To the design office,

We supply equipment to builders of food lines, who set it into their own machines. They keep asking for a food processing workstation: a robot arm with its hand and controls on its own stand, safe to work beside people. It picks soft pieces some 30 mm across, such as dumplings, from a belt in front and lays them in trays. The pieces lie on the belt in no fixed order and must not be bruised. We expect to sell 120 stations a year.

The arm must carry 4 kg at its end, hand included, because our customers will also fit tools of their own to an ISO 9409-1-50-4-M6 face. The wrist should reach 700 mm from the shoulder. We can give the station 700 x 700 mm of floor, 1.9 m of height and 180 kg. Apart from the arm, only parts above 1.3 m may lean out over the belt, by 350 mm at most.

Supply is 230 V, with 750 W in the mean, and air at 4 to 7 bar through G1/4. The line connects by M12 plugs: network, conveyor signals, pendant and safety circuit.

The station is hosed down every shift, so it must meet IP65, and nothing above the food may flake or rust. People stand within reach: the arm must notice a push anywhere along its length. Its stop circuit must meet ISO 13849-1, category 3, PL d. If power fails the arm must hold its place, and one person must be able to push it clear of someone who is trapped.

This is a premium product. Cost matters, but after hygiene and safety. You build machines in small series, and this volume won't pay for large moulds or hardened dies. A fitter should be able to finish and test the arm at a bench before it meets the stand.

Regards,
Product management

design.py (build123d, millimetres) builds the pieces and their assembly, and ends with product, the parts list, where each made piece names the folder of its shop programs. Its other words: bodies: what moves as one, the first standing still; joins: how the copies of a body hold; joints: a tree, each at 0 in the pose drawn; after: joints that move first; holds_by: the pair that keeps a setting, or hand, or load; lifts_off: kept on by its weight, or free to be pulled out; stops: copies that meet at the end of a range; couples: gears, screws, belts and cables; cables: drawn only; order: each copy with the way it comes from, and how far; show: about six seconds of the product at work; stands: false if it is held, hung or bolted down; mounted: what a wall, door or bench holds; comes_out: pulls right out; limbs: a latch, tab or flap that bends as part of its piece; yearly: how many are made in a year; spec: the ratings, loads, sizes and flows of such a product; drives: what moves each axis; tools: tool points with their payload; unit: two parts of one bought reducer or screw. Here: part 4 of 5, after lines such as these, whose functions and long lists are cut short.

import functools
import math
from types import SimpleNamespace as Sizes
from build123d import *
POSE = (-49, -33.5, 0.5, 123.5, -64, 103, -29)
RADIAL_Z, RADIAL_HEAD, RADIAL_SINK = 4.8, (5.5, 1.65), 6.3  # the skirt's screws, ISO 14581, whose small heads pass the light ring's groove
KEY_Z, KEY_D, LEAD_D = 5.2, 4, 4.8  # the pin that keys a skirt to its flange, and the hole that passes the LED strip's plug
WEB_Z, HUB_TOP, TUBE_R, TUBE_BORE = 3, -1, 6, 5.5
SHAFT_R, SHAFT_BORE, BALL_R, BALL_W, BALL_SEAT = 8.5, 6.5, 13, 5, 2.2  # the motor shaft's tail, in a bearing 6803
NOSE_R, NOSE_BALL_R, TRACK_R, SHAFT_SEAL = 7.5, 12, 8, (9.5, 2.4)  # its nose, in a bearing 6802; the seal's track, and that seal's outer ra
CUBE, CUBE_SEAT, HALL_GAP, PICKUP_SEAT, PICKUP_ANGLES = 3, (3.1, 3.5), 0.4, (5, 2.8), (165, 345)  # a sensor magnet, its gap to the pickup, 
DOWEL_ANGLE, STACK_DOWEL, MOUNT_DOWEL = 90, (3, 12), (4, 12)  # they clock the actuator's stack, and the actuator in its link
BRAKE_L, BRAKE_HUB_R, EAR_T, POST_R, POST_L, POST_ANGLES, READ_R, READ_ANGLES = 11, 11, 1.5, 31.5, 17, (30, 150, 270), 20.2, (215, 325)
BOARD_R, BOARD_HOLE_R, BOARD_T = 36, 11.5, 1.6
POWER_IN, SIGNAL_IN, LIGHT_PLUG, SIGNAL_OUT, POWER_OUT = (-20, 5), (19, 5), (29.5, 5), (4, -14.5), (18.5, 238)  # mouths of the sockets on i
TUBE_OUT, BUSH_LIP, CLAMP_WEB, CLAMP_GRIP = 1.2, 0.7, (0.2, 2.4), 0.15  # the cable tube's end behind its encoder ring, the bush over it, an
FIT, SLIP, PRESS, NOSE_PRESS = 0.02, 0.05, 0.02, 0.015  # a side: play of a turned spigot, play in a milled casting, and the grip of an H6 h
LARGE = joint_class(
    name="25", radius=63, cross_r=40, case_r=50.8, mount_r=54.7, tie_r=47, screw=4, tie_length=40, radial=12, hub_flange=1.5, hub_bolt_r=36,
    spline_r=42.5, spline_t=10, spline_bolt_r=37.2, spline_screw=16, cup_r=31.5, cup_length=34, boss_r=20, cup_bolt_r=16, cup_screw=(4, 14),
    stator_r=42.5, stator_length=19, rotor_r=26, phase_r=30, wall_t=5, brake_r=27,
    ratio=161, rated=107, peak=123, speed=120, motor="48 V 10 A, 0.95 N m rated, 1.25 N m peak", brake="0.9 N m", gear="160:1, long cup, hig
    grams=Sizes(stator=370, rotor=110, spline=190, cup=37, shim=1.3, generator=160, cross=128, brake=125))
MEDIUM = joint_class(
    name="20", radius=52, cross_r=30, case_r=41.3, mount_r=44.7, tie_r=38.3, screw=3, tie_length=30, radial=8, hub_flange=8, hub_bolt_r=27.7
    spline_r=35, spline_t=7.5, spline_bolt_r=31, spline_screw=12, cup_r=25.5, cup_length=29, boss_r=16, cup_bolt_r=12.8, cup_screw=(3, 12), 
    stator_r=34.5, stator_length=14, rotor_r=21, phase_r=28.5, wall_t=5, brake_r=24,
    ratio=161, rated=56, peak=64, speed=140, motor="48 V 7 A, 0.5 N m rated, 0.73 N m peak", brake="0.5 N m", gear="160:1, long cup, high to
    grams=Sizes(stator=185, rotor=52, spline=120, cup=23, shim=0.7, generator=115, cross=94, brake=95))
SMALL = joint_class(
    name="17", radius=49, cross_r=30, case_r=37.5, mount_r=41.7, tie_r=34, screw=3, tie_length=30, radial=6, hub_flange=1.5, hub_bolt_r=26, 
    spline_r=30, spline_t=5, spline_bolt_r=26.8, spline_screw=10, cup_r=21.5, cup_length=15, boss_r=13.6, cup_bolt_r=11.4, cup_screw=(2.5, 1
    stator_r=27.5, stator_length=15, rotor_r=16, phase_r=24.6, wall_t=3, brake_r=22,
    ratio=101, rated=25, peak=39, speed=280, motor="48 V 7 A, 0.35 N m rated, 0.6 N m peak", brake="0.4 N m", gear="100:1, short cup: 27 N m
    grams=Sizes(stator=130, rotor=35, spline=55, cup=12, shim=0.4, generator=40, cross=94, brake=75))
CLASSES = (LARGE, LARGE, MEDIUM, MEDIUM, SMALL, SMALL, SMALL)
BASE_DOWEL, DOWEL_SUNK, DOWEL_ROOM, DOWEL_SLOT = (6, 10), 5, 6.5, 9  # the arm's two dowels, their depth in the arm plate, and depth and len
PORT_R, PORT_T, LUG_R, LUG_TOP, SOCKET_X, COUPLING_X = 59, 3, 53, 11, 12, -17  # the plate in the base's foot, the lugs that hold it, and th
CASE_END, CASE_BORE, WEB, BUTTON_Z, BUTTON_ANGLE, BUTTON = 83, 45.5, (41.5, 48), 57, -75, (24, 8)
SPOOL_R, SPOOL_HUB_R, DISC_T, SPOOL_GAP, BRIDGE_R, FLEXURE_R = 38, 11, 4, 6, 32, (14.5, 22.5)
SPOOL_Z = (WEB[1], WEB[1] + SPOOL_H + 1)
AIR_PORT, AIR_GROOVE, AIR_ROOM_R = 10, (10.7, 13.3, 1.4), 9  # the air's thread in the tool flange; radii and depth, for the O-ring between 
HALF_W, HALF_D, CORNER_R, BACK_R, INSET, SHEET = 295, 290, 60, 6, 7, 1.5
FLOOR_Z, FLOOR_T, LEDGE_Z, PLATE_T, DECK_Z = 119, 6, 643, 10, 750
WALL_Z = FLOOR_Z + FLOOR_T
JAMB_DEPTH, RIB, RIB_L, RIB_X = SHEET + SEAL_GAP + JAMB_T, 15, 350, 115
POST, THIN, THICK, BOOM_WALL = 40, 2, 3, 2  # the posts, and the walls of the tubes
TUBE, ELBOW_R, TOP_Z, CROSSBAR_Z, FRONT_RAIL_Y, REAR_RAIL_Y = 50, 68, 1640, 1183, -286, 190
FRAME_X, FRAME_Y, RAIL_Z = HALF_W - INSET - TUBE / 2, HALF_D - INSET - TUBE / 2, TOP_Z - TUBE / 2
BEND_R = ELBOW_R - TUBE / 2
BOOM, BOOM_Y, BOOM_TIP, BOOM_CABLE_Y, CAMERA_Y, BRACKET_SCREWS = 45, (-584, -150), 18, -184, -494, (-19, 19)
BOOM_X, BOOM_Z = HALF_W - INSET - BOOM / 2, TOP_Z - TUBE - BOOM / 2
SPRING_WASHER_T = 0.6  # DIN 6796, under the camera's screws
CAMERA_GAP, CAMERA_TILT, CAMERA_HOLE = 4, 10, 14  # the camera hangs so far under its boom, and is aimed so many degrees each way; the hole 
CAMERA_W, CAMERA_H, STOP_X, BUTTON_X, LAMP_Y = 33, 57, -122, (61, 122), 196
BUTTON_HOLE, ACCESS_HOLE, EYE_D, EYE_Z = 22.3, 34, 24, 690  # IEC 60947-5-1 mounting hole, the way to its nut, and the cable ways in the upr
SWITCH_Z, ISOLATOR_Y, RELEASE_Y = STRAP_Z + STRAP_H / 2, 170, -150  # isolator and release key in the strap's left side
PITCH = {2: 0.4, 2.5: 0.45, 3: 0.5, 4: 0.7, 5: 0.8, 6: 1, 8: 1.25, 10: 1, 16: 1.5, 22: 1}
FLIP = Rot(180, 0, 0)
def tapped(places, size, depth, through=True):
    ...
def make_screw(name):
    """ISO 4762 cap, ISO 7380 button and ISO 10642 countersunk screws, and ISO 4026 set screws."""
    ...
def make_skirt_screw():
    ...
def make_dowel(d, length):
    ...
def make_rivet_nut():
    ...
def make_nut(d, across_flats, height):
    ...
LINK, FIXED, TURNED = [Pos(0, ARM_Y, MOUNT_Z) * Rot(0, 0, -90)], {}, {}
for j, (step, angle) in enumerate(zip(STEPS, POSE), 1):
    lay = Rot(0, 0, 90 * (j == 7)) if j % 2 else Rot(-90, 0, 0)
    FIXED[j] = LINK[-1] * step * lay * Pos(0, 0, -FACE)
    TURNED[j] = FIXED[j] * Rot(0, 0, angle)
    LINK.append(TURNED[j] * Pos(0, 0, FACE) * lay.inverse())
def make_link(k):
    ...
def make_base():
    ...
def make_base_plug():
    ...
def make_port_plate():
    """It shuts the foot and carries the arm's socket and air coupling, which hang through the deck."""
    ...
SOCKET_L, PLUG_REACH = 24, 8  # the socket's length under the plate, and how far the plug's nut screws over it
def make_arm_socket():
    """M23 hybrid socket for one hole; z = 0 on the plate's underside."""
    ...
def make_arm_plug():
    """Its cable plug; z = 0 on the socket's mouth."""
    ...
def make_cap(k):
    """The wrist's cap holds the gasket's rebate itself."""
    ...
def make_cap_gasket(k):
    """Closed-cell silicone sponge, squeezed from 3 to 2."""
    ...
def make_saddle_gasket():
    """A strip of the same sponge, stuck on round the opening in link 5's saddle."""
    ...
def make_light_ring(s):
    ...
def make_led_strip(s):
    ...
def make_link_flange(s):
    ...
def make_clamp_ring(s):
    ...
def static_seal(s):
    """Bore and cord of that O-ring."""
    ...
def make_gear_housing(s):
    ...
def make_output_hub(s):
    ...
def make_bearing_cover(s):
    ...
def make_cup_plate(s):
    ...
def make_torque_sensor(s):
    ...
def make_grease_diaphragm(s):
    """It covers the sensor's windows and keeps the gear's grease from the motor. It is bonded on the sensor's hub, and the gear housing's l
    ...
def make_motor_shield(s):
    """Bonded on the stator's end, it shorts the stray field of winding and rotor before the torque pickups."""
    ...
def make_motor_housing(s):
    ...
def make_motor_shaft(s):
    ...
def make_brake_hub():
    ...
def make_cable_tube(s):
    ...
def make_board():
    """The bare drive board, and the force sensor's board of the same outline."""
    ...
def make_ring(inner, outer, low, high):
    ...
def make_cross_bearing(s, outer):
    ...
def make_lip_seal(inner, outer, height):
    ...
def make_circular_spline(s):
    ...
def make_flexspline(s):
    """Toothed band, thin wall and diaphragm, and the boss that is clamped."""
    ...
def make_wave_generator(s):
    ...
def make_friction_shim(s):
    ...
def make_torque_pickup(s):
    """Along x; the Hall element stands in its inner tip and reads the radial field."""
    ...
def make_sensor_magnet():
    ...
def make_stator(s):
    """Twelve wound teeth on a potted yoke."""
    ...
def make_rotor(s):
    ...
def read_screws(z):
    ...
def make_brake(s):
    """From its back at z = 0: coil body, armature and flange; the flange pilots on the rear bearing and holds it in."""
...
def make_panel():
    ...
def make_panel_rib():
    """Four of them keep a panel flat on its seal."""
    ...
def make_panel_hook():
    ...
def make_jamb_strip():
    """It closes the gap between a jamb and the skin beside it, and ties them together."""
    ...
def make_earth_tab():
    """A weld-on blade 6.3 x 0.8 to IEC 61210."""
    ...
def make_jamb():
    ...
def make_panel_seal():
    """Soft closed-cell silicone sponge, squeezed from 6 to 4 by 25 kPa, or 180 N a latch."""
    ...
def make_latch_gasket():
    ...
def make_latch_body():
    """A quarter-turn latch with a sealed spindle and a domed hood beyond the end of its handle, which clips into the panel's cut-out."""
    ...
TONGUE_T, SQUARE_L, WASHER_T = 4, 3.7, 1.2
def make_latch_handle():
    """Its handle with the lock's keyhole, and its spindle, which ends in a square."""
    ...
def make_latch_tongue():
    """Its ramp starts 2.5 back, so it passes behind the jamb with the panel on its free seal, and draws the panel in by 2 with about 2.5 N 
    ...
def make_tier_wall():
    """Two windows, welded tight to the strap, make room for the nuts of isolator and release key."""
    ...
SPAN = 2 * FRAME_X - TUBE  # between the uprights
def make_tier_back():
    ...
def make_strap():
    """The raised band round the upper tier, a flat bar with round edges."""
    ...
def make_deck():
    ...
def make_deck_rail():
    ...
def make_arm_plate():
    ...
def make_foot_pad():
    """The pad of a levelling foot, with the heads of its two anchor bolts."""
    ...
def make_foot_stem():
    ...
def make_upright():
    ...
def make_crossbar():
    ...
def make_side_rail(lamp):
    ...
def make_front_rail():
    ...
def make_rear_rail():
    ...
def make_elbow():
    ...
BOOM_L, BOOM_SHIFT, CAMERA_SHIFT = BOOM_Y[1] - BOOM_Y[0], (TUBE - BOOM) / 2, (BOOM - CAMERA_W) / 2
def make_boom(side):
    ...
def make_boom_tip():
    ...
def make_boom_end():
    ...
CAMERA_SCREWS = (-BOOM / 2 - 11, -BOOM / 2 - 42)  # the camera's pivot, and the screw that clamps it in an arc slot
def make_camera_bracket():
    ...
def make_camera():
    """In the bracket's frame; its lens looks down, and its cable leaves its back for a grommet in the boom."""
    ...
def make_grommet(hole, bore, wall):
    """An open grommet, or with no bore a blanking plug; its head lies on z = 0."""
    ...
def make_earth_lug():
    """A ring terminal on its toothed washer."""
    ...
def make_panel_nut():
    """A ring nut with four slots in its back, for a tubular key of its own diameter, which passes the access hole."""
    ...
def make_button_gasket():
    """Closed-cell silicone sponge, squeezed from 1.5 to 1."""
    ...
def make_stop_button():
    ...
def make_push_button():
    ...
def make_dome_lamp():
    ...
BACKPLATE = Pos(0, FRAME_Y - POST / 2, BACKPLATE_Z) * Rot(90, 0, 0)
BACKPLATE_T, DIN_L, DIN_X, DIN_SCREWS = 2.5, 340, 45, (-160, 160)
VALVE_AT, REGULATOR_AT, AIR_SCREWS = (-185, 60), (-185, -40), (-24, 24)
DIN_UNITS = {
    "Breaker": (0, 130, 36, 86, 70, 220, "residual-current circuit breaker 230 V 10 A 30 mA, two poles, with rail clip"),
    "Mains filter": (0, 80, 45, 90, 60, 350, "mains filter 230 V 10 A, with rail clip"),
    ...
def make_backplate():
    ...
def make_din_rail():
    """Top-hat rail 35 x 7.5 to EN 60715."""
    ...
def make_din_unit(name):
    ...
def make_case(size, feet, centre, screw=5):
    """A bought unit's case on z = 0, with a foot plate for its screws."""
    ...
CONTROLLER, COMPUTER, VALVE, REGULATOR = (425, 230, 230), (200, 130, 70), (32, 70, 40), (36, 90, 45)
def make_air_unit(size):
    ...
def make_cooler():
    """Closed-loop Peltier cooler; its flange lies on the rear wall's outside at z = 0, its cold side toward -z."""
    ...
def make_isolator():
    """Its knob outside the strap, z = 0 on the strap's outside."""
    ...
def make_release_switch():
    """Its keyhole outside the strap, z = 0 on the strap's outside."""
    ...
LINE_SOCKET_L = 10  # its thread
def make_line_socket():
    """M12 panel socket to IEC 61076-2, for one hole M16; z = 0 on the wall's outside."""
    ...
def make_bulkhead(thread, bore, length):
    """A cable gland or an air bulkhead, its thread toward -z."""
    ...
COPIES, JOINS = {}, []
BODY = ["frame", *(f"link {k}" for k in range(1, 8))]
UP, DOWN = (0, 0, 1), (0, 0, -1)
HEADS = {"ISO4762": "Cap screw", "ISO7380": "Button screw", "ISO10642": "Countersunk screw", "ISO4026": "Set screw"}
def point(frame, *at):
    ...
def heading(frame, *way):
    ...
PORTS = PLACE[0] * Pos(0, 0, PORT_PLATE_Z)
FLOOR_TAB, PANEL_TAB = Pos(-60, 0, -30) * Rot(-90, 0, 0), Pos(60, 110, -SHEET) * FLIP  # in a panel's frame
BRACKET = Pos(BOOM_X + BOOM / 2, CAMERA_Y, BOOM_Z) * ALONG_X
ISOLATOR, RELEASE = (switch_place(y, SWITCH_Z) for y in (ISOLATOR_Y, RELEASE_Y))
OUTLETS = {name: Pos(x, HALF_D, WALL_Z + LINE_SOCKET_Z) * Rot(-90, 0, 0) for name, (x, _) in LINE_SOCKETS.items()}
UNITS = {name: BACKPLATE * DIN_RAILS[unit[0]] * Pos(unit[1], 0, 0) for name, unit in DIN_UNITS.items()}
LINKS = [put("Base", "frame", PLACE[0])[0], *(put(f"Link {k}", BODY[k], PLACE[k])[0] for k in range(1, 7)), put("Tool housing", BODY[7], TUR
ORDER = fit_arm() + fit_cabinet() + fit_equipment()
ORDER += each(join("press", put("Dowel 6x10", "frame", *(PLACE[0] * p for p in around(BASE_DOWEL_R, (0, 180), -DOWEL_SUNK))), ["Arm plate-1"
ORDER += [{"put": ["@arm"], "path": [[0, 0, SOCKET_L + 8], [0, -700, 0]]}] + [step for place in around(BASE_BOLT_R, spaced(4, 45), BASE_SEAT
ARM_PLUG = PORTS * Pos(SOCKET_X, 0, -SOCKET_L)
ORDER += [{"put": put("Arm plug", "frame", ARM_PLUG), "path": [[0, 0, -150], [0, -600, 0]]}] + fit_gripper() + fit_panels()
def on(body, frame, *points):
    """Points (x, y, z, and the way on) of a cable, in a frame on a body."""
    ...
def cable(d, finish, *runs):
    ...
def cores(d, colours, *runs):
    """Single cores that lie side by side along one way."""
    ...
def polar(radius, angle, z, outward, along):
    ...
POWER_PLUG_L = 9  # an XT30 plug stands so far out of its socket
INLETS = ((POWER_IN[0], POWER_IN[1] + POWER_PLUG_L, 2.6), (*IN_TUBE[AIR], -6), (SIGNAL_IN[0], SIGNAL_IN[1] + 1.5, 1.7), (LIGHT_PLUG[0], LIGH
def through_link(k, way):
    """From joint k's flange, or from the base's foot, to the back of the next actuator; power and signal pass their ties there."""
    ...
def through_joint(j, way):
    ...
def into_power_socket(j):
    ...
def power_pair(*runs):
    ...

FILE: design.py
def harness(j):
    """From drive j through its clamp and its cable tube to the next board. Between clamp and tie the cores lie loose and greased, and twist over that whole length; the power plug, 10.2 x 5.2, passes the tube first."""
    back, run = CLASSES[j - 1].board_z - BOARD_T, lambda *points: on(BODY[j - 1], FIXED[j], *points)
    tube = lambda way: (*IN_TUBE[way], back + BOARD_T + CLAMP_WEB[1], 0, 0, 1)
    signal = cable(SIGNAL_D, "grey plastic", run((SIGNAL_OUT[0], SIGNAL_OUT[1] + 1.5, back - 1.7, 0, 1, 0), tube(SIGNAL)), through_joint(j, SIGNAL), through_link(j, SIGNAL))
    if j == 7:
        return [signal]
    plug = (polar(POWER_OUT[0] - out, POWER_OUT[1], back - INLETS[POWER][2], -1, 0) for out in (0.5, POWER_PLUG_L))
    return [signal, *power_pair(run(*plug, tube(POWER)), through_joint(j, POWER), through_link(j, POWER), into_power_socket(j + 1))]


def base_leads():
    """From the arm's socket to the first drive."""
    start = lambda dy: on("frame", PORTS, (SOCKET_X, dy, 11, 0, 0, 1))
    return [*power_pair(start(-4), through_link(0, POWER), into_power_socket(1)), cable(SIGNAL_D, "grey plastic", start(4), through_link(0, SIGNAL))]


def light_leads(j):
    s = CLASSES[j - 1]
    start = on(BODY[j], TURNED[j], polar(s.band_r, s.lead_angle, KEY_Z, -1, 0), polar(s.spigot_r - 7, s.lead_angle, KEY_Z, -1, 0), polar(s.spigot_r - 15, s.lead_angle, KEY_Z + 8, -0.4, 1))
    return cores(1, ("red", "black"), start, through_link(j, LIGHT))


def tool_leads():
    """They pass the web and the board's rim, and are plugged from the housing's open end."""
    run, back = lambda *points: on(BODY[7], TURNED[7], *points), SENSOR_BOARD_Z - BOARD_T
    down, rim = lambda radius, angle, z: polar(radius, angle, z, 0, -1), WEB_LEAD_R + 0.4

    def plug(hole, angle):
        turn = (angle - hole + 180) % 360 - 180
        count, way = math.ceil(abs(turn) / 25), math.copysign(1, turn)
        along_rim = [(*down(rim, a, WEB[0] - 9)[:3], *polar(0, a + 90, 0, way, 0)[3:]) for a in (hole + turn * n / count for n in range(1, count))]
        return down(SPOOL_R + 1, hole, WEB[1]), down(rim, hole, WEB[0]), *along_rim, down(rim, angle, back - 6), polar(TOP_PLUG_R, angle, back - 6, 0, 1)

    leg = SPOOL_R + HALL_GAP + PICKUP_T
    starts = lambda a: ([down(leg - 1, a, SPOOL_Z[0] + DISC_T)], [down(leg - 1, a, SPOOL_Z[1] + DISC_T), down(leg + 2, a, SPOOL_Z[1] - 1), down(leg + 2, a, SPOOL_Z[0] + DISC_T + 1)])
    leads = [lead for a, angles in zip(HALL_ANGLES, PICKUP_PLUGS) for start, side, angle in zip(starts(a), (-1, 1), angles) for lead in cores(0.7, ("red", "white", "black"), run(*start, *plug(a + 1.7 * side, angle)))]
    return leads + cores(0.8, ("white", "black"), run(polar(CASE_BORE - 1, BUTTON_LEAD, BUTTON_Z, -1, 0), *plug(BUTTON_LEAD, BUTTON_PLUG)))


def cabinet_cables():
    run = lambda *points: on("frame", Pos(), *points)
    edge = lambda name, side, x=0: on("frame", UNITS[name], (x, side * DIN_UNITS[name][3] / 2, 30, 0, side, 0))
    enter = lambda name, side, x=0: on("frame", UNITS[name], (x, side * DIN_UNITS[name][3] / 2, 30, 0, -side, 0))
    face = lambda name, y, way: on("frame", UNITS[name], (0, y, DIN_UNITS[name][4], 0, 0, way))

    def loop(a, b, side, d, finish, rise=22, dx=0):
        middle = Pos((UNITS[a].position + UNITS[b].position) / 2)
        way = math.copysign(1, UNITS[b].position.X - UNITS[a].position.X)
        high = max(DIN_UNITS[a][3], DIN_UNITS[b][3]) / 2 + rise
        return cable(d, finish, edge(a, side, dx), on("frame", middle, (0, -30, side * high, way, 0, 0)), enter(b, side, -dx))

    roof, y = WALL_Z + CONTROLLER[2], CONTROLLER_AT[1]
    lid = lambda x, dy, way: run((x, y + dy, roof, 0, 0, way))
    x, back, eye = FRAME_X, FRAME_Y, SPAN / 2
    up_post = lambda side, dy, *more: run((side * 150, 150, 600, 0, 0, 1), (side * (eye - 30), back + dy, EYE_Z, side, 0, 0), (side * eye, back + dy, EYE_Z, side, 0, 0), (side * x, back + dy, EYE_Z + 35, 0, 0, 1), *more)
    to_button = lambda side, dy, at: up_post(side, dy, (side * x, back + dy, CROSSBAR_Z - 35, 0, 0, 1), (side * eye, back + dy, CROSSBAR_Z - 5, -side, 0, 0), (at + side * 45, back + dy, CROSSBAR_Z + 5, -side, 0, 0), (at + side * 10, back, CROSSBAR_Z + 8, -side, 0, 0))
    over_top = lambda dy, *more: up_post(1, dy, (x, back + dy, RAIL_Z - BEND_R, 0, 0, 1), (x, back - BEND_R, RAIL_Z + dy, 0, -1, 0), *more)
    (gx, gy), lug = GLAND_AT, EARTH_AT[0] + 16
    into = lambda switch, long, up=0, aside=0: on("frame", switch, (up, aside, -long, 0, 0, 1))
    outlet = lambda name, dx=0: on("frame", OUTLETS[name], (dx, 0, -LINE_SOCKET_L - 25, 0, 0, 1), (dx, 0, -LINE_SOCKET_L, 0, 0, 1))
    over_outlet = lambda name, dx=0: run((LINE_SOCKETS[name][0] + dx, 215, 345, 0, 0, -1)) + outlet(name, dx)
    to_key = lambda dy: run((-150, -40 + dy, 570, -0.3, -0.7, 0.6), (-205, RELEASE_Y + 12 + dy, 660, -0.3, -0.2, 1)) + into(RELEASE, 40, 0, dy)
    valve, regulator = BACKPLATE * Pos(*VALVE_AT, BACKPLATE_T + 20), BACKPLATE * Pos(*REGULATOR_AT, BACKPLATE_T + 20)
    air = [p for j in range(1, 8) for p in through_link(j - 1, AIR) + through_joint(j, AIR)] + on(BODY[7], TURNED[7], (0, 0, WEB[0], 0, 0, 1), (0, 0, SENSOR_TOP - 1, 0, 0, 1))
    return [
        cable(9, "black rubber", run((gx - 400, gy + 530, 4.5, 0.6, -0.8, 0), (gx - 21, gy + 28, 58, 0.6, -0.8, 0), (gx, gy, 93, 0, 0, 1), (gx, gy, WALL_Z + 10, 0, 0, 1), (gx - 40, gy - 20, WALL_Z + 55, -1, -0.4, 0),
                                     (-190, 210, WALL_Z + 60, -1, 0, 0.1), (-235, 190, 250, 0, -0.2, 1), (-215, ISOLATOR_Y, 640, 0, 0, 1)), into(ISOLATOR, 45, -5)),
        cable(6, "black rubber", on("frame", ISOLATOR, (5, 0, -45, 0, 0, -1)), run((-100, 160, 680, 1, 0, -0.1), (150, 190, 655, 1, 0.3, -0.3)), enter("Breaker", 1, 10)),
        cable(5, "black rubber", face("Breaker", -12, 1), run((150, 140, 555, -1, 0, 0.3)), face("Mains filter", 12, -1)), loop("Mains filter", "Logic supply", -1, 4, "black rubber", 16, -8), loop("Logic supply", "Terminals", 1, 4, "red plastic"),
        cable(6, "black rubber", face("Mains filter", 0, 1), run((125, 100, 500, 0, 0, -1)), lid(125, 20, -1)),
        cable(4, "green plastic", face("Terminals", -15, 1), run((60, -60, 420, 0.5, -0.5, -0.6), (lug + 25, EARTH_AT[1], WALL_Z + 30, 0, 0, -1), (lug, EARTH_AT[1], WALL_Z + 3, -1, 0, 0))),
        *(cable(3, "green plastic", on("frame", p * FLOOR_TAB, (0, 0, 12, 0, 0, 1)), on("frame", p, (0, 75, -55, 1, 0.6, 0)), on(f"{side} panel", p * PANEL_TAB, (0, 0, 12, 0, 0, -1))) for side, p in PANELS.items()),
        cable(4, "red plastic", edge("Terminals", -1), enter("Network switch", 1)),
        cable(4, "red plastic", face("Terminals", 0, 1), run((70, 85, 510, 1, 0, -0.3)), face("Safety relay", 12, -1)),
        loop("Safety relay", "Contactor A", 1, 4, "red plastic", 14), loop("Safety relay", "Contactor B", -1, 4, "red plastic", 18),
        cable(6, "red plastic", lid(14, 60, 1), run((14, 140, 400, 0, 0, 1)), face("Drive fuses", -12, -1)),
        cable(6, "red plastic", face("Drive fuses", 12, 1), run((67, 118, 470, 1, 0, 0)), face("Contactor A", 12, -1)),
        cable(6, "red plastic", face("Contactor A", -12, 1), run((90, 132, 428, -1, 0, 0)), face("Contactor B", -12, -1)),
        cable(6, "red plastic", face("Contactor B", 12, 1), run((0, 100, 470, -1, 0, 0)), face("Inrush limiter", 12, -1)),
        cable(6, "red plastic", edge("Inrush limiter", 1, -6), enter("Brake chopper", -1, 15)),
        cable(3, "yellow plastic", edge("Safety relay", -1, -12), run((145, 205, 372, -1, 0, 0)), enter("Contactor A", -1, 12)),
        cable(3, "yellow plastic", edge("Contactor A", 1, -12), run((90, 205, 492, -1, 0, 0)), enter("Contactor B", 1, 12)),
        cable(3, "yellow plastic", face("Contactor B", 0, 1), run((115, 95, 425, 1, 0, 0)), face("Safety relay", -20, -1)),
        cable(4, "blue plastic", lid(-110, 40, 1), run((-105, 105, 480, 0, 0, 1)), face("Brake chopper", 0, -1)),
        cable(10, "black rubber", face("Brake chopper", 12, 1), run((-55, 55, 590, 0.6, -0.7, 0.3)), on("frame", ARM_PLUG, (0, 0, -55, 0, 0, 1))),
        cable(4, "grey plastic", lid(-60, 0, 1), run((-50, 60, 520, 0, 0, 1)), on("frame", ARM_PLUG, (0, 0, -55, 0, 0, 1))),
        cable(4, "yellow plastic", edge("Safety relay", -1, 6), run((190, 190, 372, 0.3, -1, -0.1)), lid(190, 80, -1)),
        loop("Drive fuses", "Backup battery", -1, 3, "red plastic", 18),
        cable(3, "red plastic", face("Backup battery", 0, 1), to_key(-5)),
        cable(3, "red plastic", face("Brake chopper", 20, 1), to_key(0)),
        cable(3, "yellow plastic", face("Safety relay", 20, 1), run((40, 40, 500, -1, -0.4, 0.2)), to_key(5)),
        cable(5, "blue plastic", edge("Network switch", -1), run((40, 215, 362, 1, 0, 0)), over_outlet("Network socket")),
        cable(5, "grey plastic", lid(135, 100, 1), run((135, 192, 376, 0, 1, 0)), over_outlet("Line socket")),
        cable(5, "grey plastic", lid(165, 100, 1), run((165, 192, 376, 0, 1, 0)), over_outlet("Pendant socket", -3)),
        cable(4, "yellow plastic", edge("Safety relay", -1), over_outlet("Pendant socket", 3)),
        cable(5, "yellow plastic", edge("Safety relay", -1, 18), over_outlet("Safety socket")),
        cable(4, "blue plastic", face("Network switch", -12, 1), run((-25, 100, 395, 0, 0, -1)), lid(-25, 30, -1)),
        cable(4, "blue plastic", face("Network switch", 0, 1), run((-60, -70, 400, 0, -0.6, -1), (*COMPUTER_AT, WALL_Z + COMPUTER[2], 0, 0, -1))),
        cable(4, "red plastic", face("Terminals", 15, 1), run((-100, -80, 440, -0.2, -0.5, -1), (COMPUTER_AT[0] - 50, COMPUTER_AT[1], WALL_Z + COMPUTER[2], 0, 0, -1))),
        cable(4, "red plastic", face("Terminals", -20, 1), run((-128, 125, 480, -0.3, 0, -1), (-125, 205, 372, 0, 0.4, -1), (-90, 215, 300, 0.4, 0, -1), (-75, HALF_D - 40, 270, 0, 1, 0))),
        cable(4, "grey plastic", lid(-185, 40, 1), run((-185, 130, 520, 0, 0, 1)), on("frame", valve, (0, 0, VALVE[2] - 20, 0, 0, -1))),
        cable(4, "yellow plastic", face("Safety relay", 0, 1), run((60, 70, 540, -1, 0, 0.5)), to_button(-1, 0, STOP_X)),
        cable(4, "grey plastic", face("Safety relay", -12, 1), run((170, 90, 500, 0, 0.2, 1)), to_button(1, 6, BUTTON_X[1])),
        cable(4, "grey plastic", lid(160, 20, 1), up_post(1, -6, (x, back - 6, CROSSBAR_Z - 35, 0, 0, 1), (eye, back - 6, CROSSBAR_Z - 5, -1, 0, 0), (BUTTON_X[1], back - 15, CROSSBAR_Z - 8, -1, 0, 0), (BUTTON_X[0] + 10, back, CROSSBAR_Z + 8, -1, 0, 0))),
        cable(4, "grey plastic", lid(180, 20, 1), over_top(2, (x, LAMP_Y, TOP_Z - 12, 0, -0.6, 0.8))),
        cable(4, "blue plastic", face("Network switch", 12, 1), run((80, 100, 530, 1, 0, 0.6)), over_top(-2, (x, BOOM_CABLE_Y + 30, RAIL_Z, 0, -1, 0), (x, BOOM_CABLE_Y, BOOM_Z + BOOM / 2, 0, 0, -1), (BOOM_X, BOOM_CABLE_Y - 30, BOOM_Z - 5, 0, -1, 0),
                                                                                                      (BOOM_X, CAMERA_Y + 25, BOOM_Z + 2, 0, -1, 0), (BOOM_X + CAMERA_SHIFT, CAMERA_Y, BOOM_Z - BOOM / 2 + 4, 0, 0, -1)),
              on("camera", BRACKET, (0, -BOOM / 2 - CAMERA_GAP, -CAMERA_W / 2, 0, -1, 0))),
        cable(6, "blue plastic", run((*AIR_AT, WALL_Z + 8, 0, 0, 1), (AIR_AT[0], 215, 330, 0, 0, 1)), on("frame", regulator, (0, -REGULATOR[1] / 2, 0, 0, 1, 0))),
        cable(6, "blue plastic", on("frame", regulator, (0, REGULATOR[1] / 2, 0, 0, 1, 0)), on("frame", valve, (0, -VALVE[1] / 2, 0, 0, 1, 0))),
        cable(6, "blue plastic", on("frame", regulator, (0, 20, REGULATOR[2] - 20, 0, 0, 1)), on("frame", regulator, (0, 50, 55, 0, 1, 0)), on("frame", valve, (0, -20, VALVE[2] - 20, 0, 0, -1))),
        cable(6, "blue plastic", on("frame", valve, (-VALVE[0] / 2, 20, 0, -1, 0, 0)), run((-228, 215, 540, 0, 0, -1), (EXHAUST_AT[0], 220, 330, 0, 0, -1), (*EXHAUST_AT, WALL_Z + 8, 0, 0, -1))),
        cable(4, "blue plastic", on("frame", valve, (0, VALVE[1] / 2, 0, 0, 1, 0)), run((-140, 170, 630, 0.7, -0.7, 0.2)), on("frame", PORTS, (COUPLING_X, 0, -70, 0, 0, 1), (COUPLING_X, 0, -23, 0, 0, 1))),
        cable(AIR_D, "blue plastic", on("frame", PORTS, (COUPLING_X, 0, 12, 0, 0, 1)), air),
    ]


def copies(piece, shape):
    return [place * shape for _, place in COPIES[piece]]


if __name__ == "__main__":
    assembly = Compound(children=[
        *copies("Base", make_base()),  # Base
        *copies("Link 1", make_link(1)),  # Link 1
        *copies("Link 2", make_link(2)),  # Link 2
        *copies("Link 3", make_link(3)),  # Link 3
        *copies("Link 4", make_link(4)),  # Link 4
        *copies("Link 5", make_link(5)),  # Link 5
        *copies("Link 6", make_link(6)),  # Link 6
        *copies("Tool housing", make_tool_housing()),  # Tool housing
        *copies("Output hub 25", make_output_hub(LARGE)),  # Output hub 25
        *copies("Bearing cover 25", make_bearing_cover(LARGE)),  # Bearing cover 25
        *copies("Motor shaft 25", make_motor_shaft(LARGE)),  # Motor shaft 25
        *copies("Gear housing 25", make_gear_housing(LARGE)),  # Gear housing 25
        *copies("Motor housing 25", make_motor_housing(LARGE)),  # Motor housing 25
        *copies("Torque sensor 25", make_torque_sensor(LARGE)),  # Torque sensor 25
        *copies("Clamp ring 25", make_clamp_ring(LARGE)),  # Clamp ring 25
        *copies("Clamp O-ring 25", make_o_ring(*static_seal(LARGE))),  # Clamp O-ring 25
        *copies("Cup plate 25", make_cup_plate(LARGE)),  # Cup plate 25
        *copies("Brake hub", make_brake_hub()),  # Brake hub
        *copies("Cable tube 25", make_cable_tube(LARGE)),  # Cable tube 25
        *copies("Cross bearing inner 80", make_cross_bearing(LARGE, outer=False)),  # Cross bearing inner 80
        *copies("Cross bearing outer 80", make_cross_bearing(LARGE, outer=True)),  # Cross bearing outer 80
        *copies("Shaft bearing inner", make_ring(SHAFT_R, 9.95, 0, BALL_W)),  # Shaft bearing inner
        *copies("Shaft bearing outer", make_ring(10.2, BALL_R, 0, BALL_W)),  # Shaft bearing outer
        *copies("Nose bearing inner", make_ring(NOSE_R, 8.95, 0, BALL_W)),  # Nose bearing inner
        *copies("Nose bearing outer", make_ring(9.2, NOSE_BALL_R, 0, BALL_W)),  # Nose bearing outer
        *copies("Tube bearing inner", make_ring(TUBE_R, 7.1, 0, 4)),  # Tube bearing inner
        *copies("Tube bearing outer", make_ring(7.3, 9, 0, 4)),  # Tube bearing outer
        *copies("Standoff", make_standoff()),  # Standoff
        *copies("Drive board", make_board()),  # Drive board
        *copies("Tube bush", make_tube_bush()),  # Tube bush
        *copies("Cable clamp", make_cable_clamp()),  # Cable clamp
        *copies("Lead tie", make_lead_tie()),  # Lead tie
        *copies("Circular spline 25", make_circular_spline(LARGE)),  # Circular spline 25
        *copies("Dowel 3x8", make_dowel(3, 8)),  # Dowel 3x8
        *copies("Dowel 4x8", make_dowel(4, 8)),  # Dowel 4x8
        *copies("Dowel 4x12", make_dowel(*MOUNT_DOWEL)),  # Dowel 4x12
        *copies("Output seal 84", make_lip_seal(LARGE.seal_r, LARGE.seal_r + 3.5, 2.5)),  # Output seal 84
        *copies("Shaft seal", make_lip_seal(TRACK_R, SHAFT_SEAL[0] + PRESS, SHAFT_SEAL[1])),  # Shaft seal
        *copies("Rotor 25", make_rotor(LARGE)),  # Rotor 25
        *copies("Sensor magnet", make_sensor_magnet()),  # Sensor magnet
        *copies("Torque pickup 25", make_torque_pickup(LARGE)),  # Torque pickup 25
        *copies("Friction shim 25", make_friction_shim(LARGE)),  # Friction shim 25
        *copies("Grease diaphragm 25", make_grease_diaphragm(LARGE)),  # Grease diaphragm 25
        *copies("Flexspline 25", make_flexspline(LARGE)),  # Flexspline 25
        *copies("Wave generator 25", make_wave_generator(LARGE)),  # Wave generator 25
        *copies("Stator 25", make_stator(LARGE)),  # Stator 25
        *copies("Motor shield 25", make_motor_shield(LARGE)),  # Motor shield 25
        *copies("Brake 25", make_brake(LARGE)),  # Brake 25
        *copies("Brake disc 25", make_brake_disc(LARGE)),  # Brake disc 25
        *copies("Motor encoder ring", make_motor_encoder_ring()),  # Motor encoder ring
        *copies("Output encoder ring", make_output_encoder_ring()),  # Output encoder ring
        *copies("Encoder read board", make_read_board()),  # Encoder read board
        *copies("Output hub 20", make_output_hub(MEDIUM)),  # Output hub 20
        *copies("Bearing cover 20", make_bearing_cover(MEDIUM)),  # Bearing cover 20
        *copies("Motor shaft 20", make_motor_shaft(MEDIUM)),  # Motor shaft 20
        *copies("Gear housing 20", make_gear_housing(MEDIUM)),  # Gear housing 20
        *copies("Motor housing 20", make_motor_housing(MEDIUM)),  # Motor housing 20
        *copies("Torque sensor 20", make_torque_sensor(MEDIUM)),  # Torque sensor 20
        *copies("Clamp ring 20", make_clamp_ring(MEDIUM)),  # Clamp ring 20
        *copies("Clamp O-ring 20", make_o_ring(*static_seal(MEDIUM))),  # Clamp O-ring 20
        *copies("Cup plate 20", make_cup_plate(MEDIUM)),  # Cup plate 20
        *copies("Cable tube 20", make_cable_tube(MEDIUM)),  # Cable tube 20
        *copies("Cross bearing inner 60", make_cross_bearing(MEDIUM, outer=False)),  # Cross bearing inner 60
        *copies("Cross bearing outer 60", make_cross_bearing(MEDIUM, outer=True)),  # Cross bearing outer 60
        *copies("Circular spline 20", make_circular_spline(MEDIUM)),  # Circular spline 20
        *copies("Output seal 64", make_lip_seal(MEDIUM.seal_r, MEDIUM.seal_r + 3.5, 2.5)),  # Output seal 64
        *copies("Rotor 20", make_rotor(MEDIUM)),  # Rotor 20
        *copies("Torque pickup 20", make_torque_pickup(MEDIUM)),  # Torque pickup 20
        *copies("Friction shim 20", make_friction_shim(MEDIUM)),  # Friction shim 20
        *copies("Grease diaphragm 20", make_grease_diaphragm(MEDIUM)),  # Grease diaphragm 20
        *copies("Flexspline 20", make_flexspline(MEDIUM)),  # Flexspline 20
        *copies("Wave generator 20", make_wave_generator(MEDIUM)),  # Wave generator 20
        *copies("Stator 20", make_stator(MEDIUM)),  # Stator 20
        *copies("Motor shield 20", make_motor_shield(MEDIUM)),  # Motor shield 20
        *copies("Brake 20", make_brake(MEDIUM)),  # Brake 20
        *copies("Brake disc 20", make_brake_disc(MEDIUM)),  # Brake disc 20
        *copies("Output hub 17", make_output_hub(SMALL)),  # Output hub 17
        *copies("Bearing cover 17", make_bearing_cover(SMALL)),  # Bearing cover 17
        *copies("Motor shaft 17", make_motor_shaft(SMALL)),  # Motor shaft 17
        *copies("Gear housing 17", make_gear_housing(SMALL)),  # Gear housing 17
        *copies("Motor housing 17", make_motor_housing(SMALL)),  # Motor housing 17
        *copies("Torque sensor 17", make_torque_sensor(SMALL)),  # Torque sensor 17
        *copies("Clamp ring 17", make_clamp_ring(SMALL)),  # Clamp ring 17
        *copies("Clamp O-ring 17", make_o_ring(*static_seal(SMALL))),  # Clamp O-ring 17
        *copies("Cup plate 17", make_cup_plate(SMALL)),  # Cup plate 17
        *copies("Cable tube 17", make_cable_tube(SMALL)),  # Cable tube 17
        *copies("Circular spline 17", make_circular_spline(SMALL)),  # Circular spline 17
        *copies("Rotor 17", make_rotor(SMALL)),  # Rotor 17
        *copies("Torque pickup 17", make_torque_pickup(SMALL)),  # Torque pickup 17
        *copies("Friction shim 17", make_friction_shim(SMALL)),  # Friction shim 17
        *copies("Grease diaphragm 17", make_grease_diaphragm(SMALL)),  # Grease diaphragm 17
        *copies("Flexspline 17", make_flexspline(SMALL)),  # Flexspline 17
        *copies("Wave generator 17", make_wave_generator(SMALL)),  # Wave generator 17
        *copies("Stator 17", make_stator(SMALL)),  # Stator 17
        *copies("Motor shield 17", make_motor_shield(SMALL)),  # Motor shield 17
        *copies("Brake 17", make_brake(SMALL)),  # Brake 17
        *copies("Brake disc 17", make_brake_disc(SMALL)),  # Brake disc 17
        *copies("Sensing spool", make_sensing_spool()),  # Sensing spool
        *copies("Dowel 3x12", make_dowel(*STACK_DOWEL)),  # Dowel 3x12
        *copies("Force pickup", make_force_pickup()),  # Force pickup
        *copies("Tool flange", make_tool_flange()),  # Tool flange
        *copies("O-ring", make_o_ring(87.5, 2)),  # O-ring
        *copies("Sensor board", make_board()),  # Sensor board
        *copies("Bridge post", make_bridge_post()),  # Bridge post
        *copies("Guide button", make_guide_button()),  # Guide button
        *copies("LED strip 25", make_led_strip(LARGE)),  # LED strip 25
        *copies("Link flange 25", make_link_flange(LARGE)),  # Link flange 25
        *copies("Cable bush", make_cable_bush()),  # Cable bush
        *copies("Skirt screw", make_skirt_screw()),  # Skirt screw
        *copies("Lead grommet", make_lead_grommet()),  # Lead grommet
        *copies("Light ring 25", make_light_ring(LARGE)),  # Light ring 25
        *copies("LED strip 20", make_led_strip(MEDIUM)),  # LED strip 20
        *copies("Link flange 20", make_link_flange(MEDIUM)),  # Link flange 20
        *copies("Light ring 20", make_light_ring(MEDIUM)),  # Light ring 20
        *copies("LED strip 17", make_led_strip(SMALL)),  # LED strip 17
        *copies("Link flange 17", make_link_flange(SMALL)),  # Link flange 17
        *copies("Light ring 17", make_light_ring(SMALL)),  # Light ring 17
        *copies("Base plug", make_base_plug()),  # Base plug
        *copies("Base O-ring", make_o_ring(122, 3)),  # Base O-ring
        *copies("Port plate", make_port_plate()),  # Port plate
        *copies("Arm socket", make_arm_socket()),  # Arm socket
        *copies("Arm plug", make_arm_plug()),  # Arm plug
        *copies("Air coupling", make_bulkhead(12, 4, 12)),  # Air coupling
        *copies("Coupling nut", make_nut(12, 17, 4)),  # Coupling nut
        *copies("Cap gasket 1", make_cap_gasket(1)),  # Cap gasket 1
        *copies("Cap 1", make_cap(1)),  # Cap 1
        *copies("Cap gasket 2", make_cap_gasket(2)),  # Cap gasket 2
        *copies("Cap 2", make_cap(2)),  # Cap 2
        *copies("Cap gasket 3", make_cap_gasket(3)),  # Cap gasket 3
        *copies("Cap 3", make_cap(3)),  # Cap 3
        *copies("Cap gasket 4", make_cap_gasket(4)),  # Cap gasket 4
        *copies("Cap 4", make_cap(4)),  # Cap 4
        *copies("Cap gasket 5", make_saddle_gasket()),  # Cap gasket 5
        *copies("Cap 5", make_cap(5)),  # Cap 5
        *copies("Cap gasket 6", make_cap_gasket(6)),  # Cap gasket 6
        *copies("Cap 6", make_cap(6)),  # Cap 6
        *copies("Floor", make_floor()),  # Floor
        *copies("Ledge", make_ledge()),  # Ledge
        *copies("Deck", make_deck()),  # Deck
        *copies("Weld nut", make_nut(16, 24, 14.8)),  # Weld nut
        *copies("Front post", make_post()),  # Front post
        *copies("Rear post", make_post(rear_post_holes())),  # Rear post
        *copies("Jamb", make_jamb()),  # Jamb
        *copies("Rear wall", make_rear_wall()),  # Rear wall
        *copies("Corner skin", make_corner_skin()),  # Corner skin
        *copies("Jamb strip", make_jamb_strip()),  # Jamb strip
        *copies("Earth tab", make_earth_tab()),  # Earth tab
        *copies("Upright", make_upright()),  # Upright
        *copies("Tier wall", make_tier_wall()),  # Tier wall
        *copies("Tier back", make_tier_back()),  # Tier back
        *copies("Strap", make_strap()),  # Strap
        *copies("Deck rail", make_deck_rail()),  # Deck rail
        *copies("Arm plate", make_arm_plate()),  # Arm plate
        *copies("Crossbar", make_crossbar()),  # Crossbar
        *copies("Front rail", make_front_rail()),  # Front rail
        *copies("Elbow", make_elbow()),  # Elbow
        *copies("Right rail", make_side_rail(True)),  # Right rail

        *copies("Left rail", make_side_rail(False)),  # Left rail
        *copies("Rear rail", make_rear_rail()),  # Rear rail
        *copies("Right boom", make_boom(1)),  # Right boom
        *copies("Boom tip", make_boom_tip()),  # Boom tip
        *copies("Boom end", make_boom_end()),  # Boom end
        *copies("Left boom", make_boom(-1)),  # Left boom
        *copies("Foot pad", make_foot_pad()),  # Foot pad
        *copies("Foot stem", make_foot_stem()),  # Foot stem
        *copies("Lock nut", make_nut(16, 24, 14.8)),  # Lock nut
        *copies("Rivet nut", make_rivet_nut()),  # Rivet nut
        *copies("Grommet", make_grommet(EYE_D, 18, THIN)),  # Grommet
        *copies("Drain", make_drain()),  # Drain
        *copies("Camera bracket", make_camera_bracket()),  # Camera bracket
        *copies("Camera", make_camera()),  # Camera
        *copies("Camera grommet", make_grommet(CAMERA_HOLE, 4, BOOM_WALL)),  # Camera grommet
        *copies("Camera washer", make_ring(1.6, 3.5, 0, SPRING_WASHER_T)),  # Camera washer
        *copies("Stop button", make_stop_button()),  # Stop button
        *copies("Push button", make_push_button()),  # Push button
        *copies("Dome lamp", make_dome_lamp()),  # Dome lamp
        *copies("Button gasket", make_button_gasket()),  # Button gasket
        *copies("Panel nut", make_panel_nut()),  # Panel nut
        *copies("Access plug", make_grommet(ACCESS_HOLE, 0, THICK)),  # Access plug
        *copies("Mains gland", make_bulkhead(20, 9, 13)),  # Mains gland
        *copies("Gland nut", make_nut(20, 26, 5)),  # Gland nut
        *copies("Air bulkhead", make_bulkhead(14, 6, 14)),  # Air bulkhead
        *copies("Bulkhead nut", make_nut(14, 19, 5)),  # Bulkhead nut
        *copies("Cooler", make_cooler()),  # Cooler
        *copies("Cooler gasket", make_cooler_gasket()),  # Cooler gasket
        *copies("Isolator", make_isolator()),  # Isolator
        *copies("Release switch", make_release_switch()),  # Release switch
        *copies("Network socket", make_line_socket()),  # Network socket
        *copies("Line socket", make_line_socket()),  # Line socket
        *copies("Pendant socket", make_line_socket()),  # Pendant socket
        *copies("Safety socket", make_line_socket()),  # Safety socket
        *copies("Socket O-ring", make_o_ring(17, 1.5)),  # Socket O-ring
        *copies("Socket nut", make_nut(16, 19, 3)),  # Socket nut
        *copies("Backplate", make_backplate()),  # Backplate
        *copies("DIN rail", make_din_rail()),  # DIN rail
        *copies("Breaker", make_din_unit("Breaker")),  # Breaker
        *copies("Mains filter", make_din_unit("Mains filter")),  # Mains filter
        *copies("Logic supply", make_din_unit("Logic supply")),  # Logic supply
        *copies("Terminals", make_din_unit("Terminals")),  # Terminals
        *copies("Brake chopper", make_din_unit("Brake chopper")),  # Brake chopper
        *copies("Safety relay", make_din_unit("Safety relay")),  # Safety relay
        *copies("Contactor A", make_din_unit("Contactor A")),  # Contactor A
        *copies("Contactor B", make_din_unit("Contactor B")),  # Contactor B
        *copies("Drive fuses", make_din_unit("Drive fuses")),  # Drive fuses
        *copies("Network switch", make_din_unit("Network switch")),  # Network switch
        *copies("Inrush limiter", make_din_unit("Inrush limiter")),  # Inrush limiter
        *copies("Backup battery", make_din_unit("Backup battery")),  # Backup battery
        *copies("Air valve", make_air_unit(VALVE)),  # Air valve
        *copies("Air regulator", make_air_unit(REGULATOR)),  # Air regulator
        *copies("Arm controller", make_case(CONTROLLER, CONTROLLER_FEET, CONTROLLER_AT)),  # Arm controller
        *copies("Vision computer", make_case(COMPUTER, COMPUTER_FEET, COMPUTER_AT)),  # Vision computer
        *copies("Earth lug", make_earth_lug()),  # Earth lug
        *copies("Dowel 6x10", make_dowel(*BASE_DOWEL)),  # Dowel 6x10
        *copies("Palm", make_palm()),  # Palm
        *copies("Palm O-ring", make_o_ring(22, 2)),  # Palm O-ring
        *copies("Finger rod", make_finger_rod()),  # Finger rod
        *copies("Rod O-ring", make_o_ring(6, 1)),  # Rod O-ring
        *copies("Finger holder", make_finger_holder()),  # Finger holder
        *copies("Soft finger", make_soft_finger()),  # Soft finger
        *copies("Air fitting", make_air_fitting()),  # Air fitting
        *copies("Panel", make_panel()),  # Panel
        *copies("Panel rib", make_panel_rib()),  # Panel rib
        *copies("Panel hook", make_panel_hook()),  # Panel hook
        *copies("Panel seal", make_panel_seal()),  # Panel seal
        *copies("Latch body", make_latch_body()),  # Latch body
        *copies("Latch gasket", make_latch_gasket()),  # Latch gasket
        *copies("Latch handle", make_latch_handle()),  # Latch handle
        *copies("Latch tongue", make_latch_tongue()),  # Latch tongue
        *copies("Tongue washer", make_ring(2.65, 7.5, 0, WASHER_T)),  # Tongue washer
        *copies("Cap screw M3x12", make_screw("ISO4762 M3x12")),  # Cap screw M3x12
        *copies("Countersunk screw M4x14", make_screw("ISO10642 M4x14")),  # Countersunk screw M4x14
        *copies("Countersunk screw M3x8", make_screw("ISO10642 M3x8")),  # Countersunk screw M3x8
        *copies("Cap screw M4x40", make_screw("ISO4762 M4x40")),  # Cap screw M4x40
        *copies("Cap screw M2x8", make_screw("ISO4762 M2x8")),  # Cap screw M2x8
        *copies("Cap screw M3x10", make_screw("ISO4762 M3x10")),  # Cap screw M3x10
        *copies("Countersunk screw M3x12", make_screw("ISO10642 M3x12")),  # Countersunk screw M3x12
        *copies("Countersunk screw M2.5x12", make_screw("ISO10642 M2.5x12")),  # Countersunk screw M2.5x12
        *copies("Cap screw M3x16", make_screw("ISO4762 M3x16")),  # Cap screw M3x16
        *copies("Cap screw M3x30", make_screw("ISO4762 M3x30")),  # Cap screw M3x30
        *copies("Cap screw M4x8", make_screw("ISO4762 M4x8")),  # Cap screw M4x8
        *copies("Cap screw M4x16", make_screw("ISO4762 M4x16")),  # Cap screw M4x16
        *copies("Countersunk screw M4x20", make_screw("ISO10642 M4x20")),  # Countersunk screw M4x20
        *copies("Cap screw M4x12", make_screw("ISO4762 M4x12")),  # Cap screw M4x12
        *copies("Countersunk screw M3x20", make_screw("ISO10642 M3x20")),  # Countersunk screw M3x20
        *copies("Button screw M4x10", make_screw("ISO7380 M4x10")),  # Button screw M4x10
        *copies("Button screw M3x8", make_screw("ISO7380 M3x8")),  # Button screw M3x8
        *copies("Button screw M4x12", make_screw("ISO7380 M4x12")),  # Button screw M4x12
        *copies("Cap screw M3x8", make_screw("ISO4762 M3x8")),  # Cap screw M3x8
        *copies("Button screw M5x8", make_screw("ISO7380 M5x8")),  # Button screw M5x8
        *copies("Cap screw M8x20", make_screw("ISO4762 M8x20")),  # Cap screw M8x20
        *copies("Set screw M4x8", make_screw("ISO4026 M4x8")),  # Set screw M4x8
        *copies("Set screw M4x20", make_screw("ISO4026 M4x20")),  # Set screw M4x20
        *copies("Countersunk screw M6x25", make_screw("ISO10642 M6x25")),  # Countersunk screw M6x25
        *copies("Button screw M5x10", make_screw("ISO7380 M5x10")),  # Button screw M5x10
    ])

STEEL, ANODISED, BLACK = "stainless steel 304", "#b4b8bb anodised", "black plastic"
BRUSHED, HALL = "brushed stainless steel", "linear Hall pickup 3.3 V, amplified to 400 mV/mT, chopper-stabilised, with programmed zero and drift, potted"
HALL_PAIR = "differential Hall pickup 3.3 V, two elements 8 apart, matched to 0.5%, chopper-stabilised, with programmed gain (50 to 200 mV/mT), zero and drift, potted"


def made(material, finish, *names, **more):
    return {name: {"folder": name.lower().replace(" ", "_"), "material": material, "finish": finish, **more} for name in names}


def bought(what, finish, grams, *names, **more):
    return {name: {"bought": what, "finish": finish, "grams": grams, **more} for name in names}


def thread(male, d, start, end, x=0, y=0, pitch=None):
    return {"male": male, "d": d, "pitch": pitch or PITCH[d], "from": [x, y, start], "to": [x, y, end]}


def threads_in(groups):
    return [{"male": False, "d": g.d, "pitch": PITCH[g.d], "from": point(p, 0, 0, 0), "to": point(p, 0, 0, -g.depth)} for g in groups if g.tap for p in g.places]


def actuator_pieces(s):
    n, g, gear = lambda *names: [f"{name} {s.name}" for name in names], s.grams, f"strain wave reducer set, hollow, size {s.name}, {s.gear}"
    motor, brake, cross = f"frameless servo motor {2 * s.stator_r:g} x {s.stator_length}, {s.motor}", f"spring-applied brake 24 V 6 W, {s.brake}", f"crossed roller bearing {2 * s.cross_r} x {2 * s.cross_r + 16} x 8"
    return {**made("aluminium 7075-T6", "aluminium", *n("Link flange", "Output hub", "Torque sensor")), **made("aluminium 6061-T6", "aluminium", *n("Clamp ring", "Bearing cover", "Gear housing", "Motor housing")),
            **made(STEEL, STEEL, *n("Cable tube")), **made("rubber FKM", "brown rubber", *n("Grease diaphragm")), **made("galvanised steel DX51D", "zinc steel", *n("Motor shield")),
            **made("alloy steel 42CrMo4", "steel", *n("Motor shaft", "Cup plate")), **made("TPU", "#9ff3f0 plastic", *n("Light ring")),
            **bought(gear, "steel", g.spline, *n("Circular spline")), **bought(gear, "steel", g.cup, *n("Flexspline")), **bought(gear, "steel", g.generator, *n("Wave generator")),
            **bought(motor, "copper", g.stator, *n("Stator")), **bought(motor, "blackened steel", g.rotor, *n("Rotor")),
            **bought(brake, "blackened steel", g.brake, *n("Brake"), threads=threads_in([tapped(read_screws(0), 2, 4.5)])), **bought(brake, "brown plastic", 8, *n("Brake disc")),
            **bought(cross, "steel", g.cross / 2, f"Cross bearing inner {2 * s.cross_r}", f"Cross bearing outer {2 * s.cross_r}"),
            **bought(f"shaft seal {2 * s.seal_r} x {2 * s.seal_r + 7} x 2.5, FKM", "brown rubber", 3, f"Output seal {2 * s.seal_r}", material="rubber FKM"),
            **bought("diamond-coated friction shim 0.2", "nickel", g.shim, *n("Friction shim")), **bought(HALL, "green plastic", 1, *n("Torque pickup")),
            f"Clamp O-ring {s.name}": {"bought": "ORING {:g}x{:g}".format(*static_seal(s))},
            **bought("COB LED strip 12 V 1 W, 4 wide and 2 thick, silicone-coated, self-adhesive", "white plastic", 4, *n("LED strip"), material="silicone")}


LATCH, FOOT, ENCODER = "quarter-turn latch IP65, clip-in, with lock, detent and gasket", "levelling foot M16 x 110, pad 100, with anchor bolts", "absolute magnetic encoder ring"
INNER_SCREWS = [*(name for name in COPIES if name.startswith("Cap screw") and not name.endswith(("M8x20", "M3x8"))), *("Countersunk screw M{}x{}".format(*s.cup_screw) for s in CLASSES)]
PIECES = {
    **made(STEEL, BRUSHED, "Floor", "Front post", "Rear post", "Ledge", "Jamb", "Jamb strip", "Corner skin", "Rear wall", "Panel", "Panel rib", "Panel hook", "Tier wall", "Tier back", "Strap", "Deck", "Deck rail", "Arm plate", "Upright", "Crossbar",
           "Elbow", "Front rail", "Rear rail", "Right rail", "Left rail", "Right boom", "Left boom", "Boom tip", "Boom end", "Camera bracket"),
    **made(STEEL, STEEL, "Latch tongue"), **made("galvanised steel DX51D", "zinc steel", "Backplate"), **made("foam", "#2f4a78 rubber", "Panel seal", "Cooler gasket"),
    **made("aluminium 5052-H32", "aluminium", "Port plate"),
    **made("aluminium A356", ANODISED, "Base", *(f"Link {k}" for k in range(1, 7))), **made("PA12", "#e6e4e6 plastic", *(f"Cap {k}" for k in range(1, 7))),
    **made("foam", "white rubber", *(f"Cap gasket {k}" for k in (1, 2, 3, 4, 6))), **bought("self-adhesive silicone sponge strip 3 x 3, food grade", "white rubber", 1.2, "Cap gasket 5", material="foam"),
    **actuator_pieces(LARGE), **actuator_pieces(MEDIUM), **actuator_pieces(SMALL),
    **made("alloy steel 42CrMo4", "steel", "Brake hub", "Bridge post"), **made("FR4", "blue plastic", "Drive board", "Sensor board"),
    **made("aluminium 6061-T6", ANODISED, "Tool housing"), **made("aluminium 7075-T6", "aluminium", "Sensing spool", "Tool flange"),
    **made("aluminium 6061-T6", "black anodised", "Palm", "Finger rod", "Finger holder"), **made("silicone", "black rubber", "Soft finger"),
    **{f"{piece} bearing {ring}": {"bought": f"BEARING {size}"} for piece, size in (("Shaft", 6803), ("Nose", 6802)) for ring in ("inner", "outer")},
    **made("TPU", BLACK, "Cable clamp"), **bought("ball bearing 6701, 12 x 18 x 4", "steel", 1.5, "Tube bearing inner", "Tube bearing outer"),
    **bought("spring-loaded shaft seal 16 x 19 x 2.4, PTFE", "white plastic", 0.4, "Shaft seal", material="PTFE"), **bought("samarium-cobalt magnet, cube 3", "nickel", 0.23, "Sensor magnet"),
    "Palm O-ring": {"bought": "ORING 22x2"}, "Rod O-ring": {"bought": "ORING 6x1"}, "O-ring": {"bought": "ORING 87.5x2"}, "Base O-ring": {"bought": "ORING 122x3"},
    **bought(f"{ENCODER} 35, 17 bit, on its carrier", "blackened steel", 9, "Motor encoder ring"), **bought(f"{ENCODER} 25, 19 bit", "blackened steel", 5, "Output encoder ring"),
    **bought("encoder read board 3.3 V, two BiSS heads", "green plastic", 3, "Encoder read board"), **bought(HALL_PAIR, "green plastic", 1, "Force pickup"),
    **bought("cable bush 14 x 11, nylon", BLACK, 0.5, "Cable bush", material="PA6"), **bought("end bush for tube 12 x 11, nylon", BLACK, 0.1, "Tube bush", material="PA6"),
    **bought("cable tie 2.5 with a screw eye for M3, nylon", BLACK, 0.3, "Lead tie", material="PA6"), **bought("sealing grommet 5.4 x 2.7, moulded on the LED strip's lead", "white rubber", 0.1, "Lead grommet", material="silicone"),
    **bought("hexagon standoff M3 x 17, male-female", "brass", 2.8, "Standoff", threads=[thread(True, 3, 0, -6), thread(False, 3, POST_L, POST_L - 7)]),
    **{f"Dowel {size}": {"bought": f"ISO2338 {size}"} for size in ("3x8", "3x12", "4x8", "4x12", "6x10")},
    # The blackened screws, all behind the seals, are class 12.9 (countersunk 10.9), the others A4-80. All are set in thread locker, those in air ways, outer walls and joint gaps in thread sealant.
    **{name: {"bought": f"{kind} {name.split()[-1]}", "finish": "blackened steel" if name in INNER_SCREWS else STEEL} for kind, head in HEADS.items() for name in COPIES if name.startswith(head)},
    **bought("countersunk screw M3 x 8, ISO 14581, A4-80", STEEL, 0.45, "Skirt screw", material="stainless steel 316", threads=[thread(True, 3, -RADIAL_HEAD[1], -8)]),
    **bought("sealed key 3.3 V, 24 x 8", "#3fa9ad plastic", 1.5, "Guide button"), **bought("blanking plug M16 x 1.5", BLACK, 3, "Base plug", threads=[thread(True, 16, 0, -6)]),
    **bought("push-in fitting M10 x 1, tube 4", "nickel", 9, "Air fitting", threads=[thread(True, AIR_PORT, 0, -6)]),
    **bought("push-in bulkhead coupling M12 x 1, tube 4", "nickel", 18, "Air coupling", threads=[thread(True, 12, 0, -12, pitch=1)]), **bought("bulkhead nut M12 x 1", "nickel", 3, "Coupling nut", threads=[thread(False, 12, 0, 4, pitch=1)]),
    **bought("M23 hybrid socket 48 V, 2 poles of 28 A and 5 signal, keyed", "nickel", 60, "Arm socket", threads=[thread(True, 20, 0, 11, pitch=1.5), thread(True, 23, -SOCKET_L, -4, pitch=1)]),
    **bought("M23 hybrid cable plug 48 V, 2 poles of 28 A and 5 signal, keyed", "nickel", 110, "Arm plug", threads=[thread(False, 23, PLUG_REACH, 0, pitch=1)]),
    **bought(LATCH, STEEL, 70, "Latch body"), **bought(LATCH, "black rubber", 0.3, "Latch gasket", material="foam"), **bought(LATCH, BRUSHED, 40, "Latch handle", threads=[thread(False, 5, -JAMB_DEPTH - SQUARE_L, 10 - JAMB_DEPTH - SQUARE_L)]),
    **bought("large washer 5.3 x 15 x 1.2, ISO 7093", STEEL, 1.5, "Tongue washer"), **bought("blind rivet nut M4 x 10, small head, A2", STEEL, 1.3, "Rivet nut", threads=[thread(False, 4, -4, -10)]),
    **bought("weld-on earth tab 6.3 x 0.8", STEEL, 1, "Earth tab", material=STEEL), **bought("ring terminal M5 with toothed washer", "nickel", 2, "Earth lug", material="copper"),
    **bought("membrane grommet 14 for cable 4, IP67", "#8d9299 rubber", 0.8, "Camera grommet", material="rubber EPDM"), **bought("conical spring washer M3, DIN 6796, A2, drawn flat as tightened", STEEL, 0.15, "Camera washer"),
    **bought("open grommet 24 x 18", "black rubber", 2, "Grommet", material="rubber EPDM"), **bought("sealing plug 34", "#8d9299 rubber", 6, "Access plug", material="rubber EPDM"),
    **bought("one-way drain and breather M16 x 1.5, IP66", BLACK, 5, "Drain", threads=[thread(True, 16, 0, -FLOOR_T)]),
    **bought(FOOT, BLACK, 420, "Foot pad"), **bought(FOOT, STEEL, 170, "Foot stem", threads=[thread(True, 16, 60, 165, pitch=2)]),
    "Weld nut": {"bought": "ISO4032 M16", "material": STEEL, "finish": STEEL}, "Lock nut": {"bought": "ISO4032 M16", "finish": "blackened steel"},
    **bought("colour and depth camera, PoE 4 W, IP67", "#8d9299 anodised", 110, "Camera", threads=threads_in([tapped([Pos(0, y, 0) for y in CAMERA_SCREWS], 3, 6)])),
    **bought("emergency stop button 22 mm, two NC contacts 24 V, IP67", "#a01820 plastic", 45, "Stop button", threads=[thread(True, 22, 0, -10)]),
    **bought("flat push button 22 mm, NO 24 V, IP67", STEEL, 25, "Push button", threads=[thread(True, 22, 0, -10)]), **bought("dome signal lamp 24 V 1 W, IP67", "clear", 40, "Dome lamp", threads=[thread(True, 22, 0, -12)]),
    **bought("cable gland M20 x 1.5", BLACK, 12, "Mains gland", threads=[thread(True, 20, 0, -13, pitch=1.5)]), **bought("gland nut M20 x 1.5", BLACK, 3, "Gland nut", threads=[thread(False, 20, 0, 5, pitch=1.5)]),
    **bought("air bulkhead M14 x 1, port G1/4, tube 6", "nickel", 30, "Air bulkhead", threads=[thread(True, 14, 0, -14, pitch=1)]), **bought("bulkhead nut M14 x 1", "nickel", 5, "Bulkhead nut", threads=[thread(False, 14, 0, 5, pitch=1)]),
    **bought("lockable isolator 230 V 16 A, two poles, 22 mm, IP66", "#c0281e plastic", 90, "Isolator", threads=[thread(True, 22, 0, -45)]), **bought("slotted ring nut M22 x 1", BLACK, 3, "Panel nut", threads=[thread(False, 22, 0, 5)]),
    **bought("key switch 22 mm, stay-put, two NO and one NC contact 48 V DC 2 A, forcibly guided, IP67", STEEL, 70, "Release switch", threads=[thread(True, 22, 0, -40)]),
    **bought("sealing gasket 22 x 29 x 1.5, silicone sponge", "black rubber", 0.2, "Button gasket", material="foam"), "Socket O-ring": {"bought": "ORING 17x1.5"},
    **{name: {"bought": f"M12 panel socket IP67, {what}", "finish": "nickel", "grams": 25, "threads": [thread(True, 16, 0, -LINE_SOCKET_L)]} for name, (_, what) in LINE_SOCKETS.items()},
    **bought("lock nut M16 x 1.5", "nickel", 3, "Socket nut", threads=[thread(False, 16, 0, 3)]),
    **bought("closed-loop Peltier cooler 24 V 100 W", "aluminium", 2400, "Cooler", threads=threads_in([tapped([Pos(x - COOLER_AT[0], z - COOLER_AT[1], 0) * FLIP for x, z in COOLER_SCREWS], 5, 8)])),
    **bought("DIN rail 35 x 7.5, 340 long", "zinc steel", 115, "DIN rail"), **{name: {"bought": unit[6], "finish": "light grey plastic", "grams": unit[5]} for name, unit in DIN_UNITS.items()},
    **bought("5/3 solenoid valve 24 V 2 W with vacuum ejector, pilot and ejector on their own port of 4 to 7 bar", "blue plastic", 180, "Air valve"),
    **bought("filter regulator 0 to 1.2 bar, with a relief valve at 1.5 bar and an outlet at line pressure", "light grey plastic", 260, "Air regulator"),
    **bought("arm controller 230 V 500 W, with a 48 V drive supply of 10 A mean and 25 A for 4 s, and a 48 V 2 A hold supply", "dark grey paint", 11000, "Arm controller"), **bought("vision computer 24 V 60 W, fanless", "black paint", 2100, "Vision computer"),
}
BODIES = {"frame": []}
for piece, places in COPIES.items():
    for number, (body, _) in enumerate(places, 1):
        BODIES.setdefault(body, []).append(f"{piece}-{number}")


def of_joint(piece, j):
    s = CLASSES[j - 1]
    return f"{piece} {s.name}-{j - CLASSES.index(s)}"


def axis_of(frame):
    return {"at": point(frame, 0, 0, 0), "axis": heading(frame, *UP)}


def move_to(*angles):
    return {f"J{j}": round(angle - drawn, 1) for j, (angle, drawn) in enumerate(zip(angles, POSE), 1)}


def fingers(angle):
    return {f"finger {n}": angle for n in range(1, 5)}
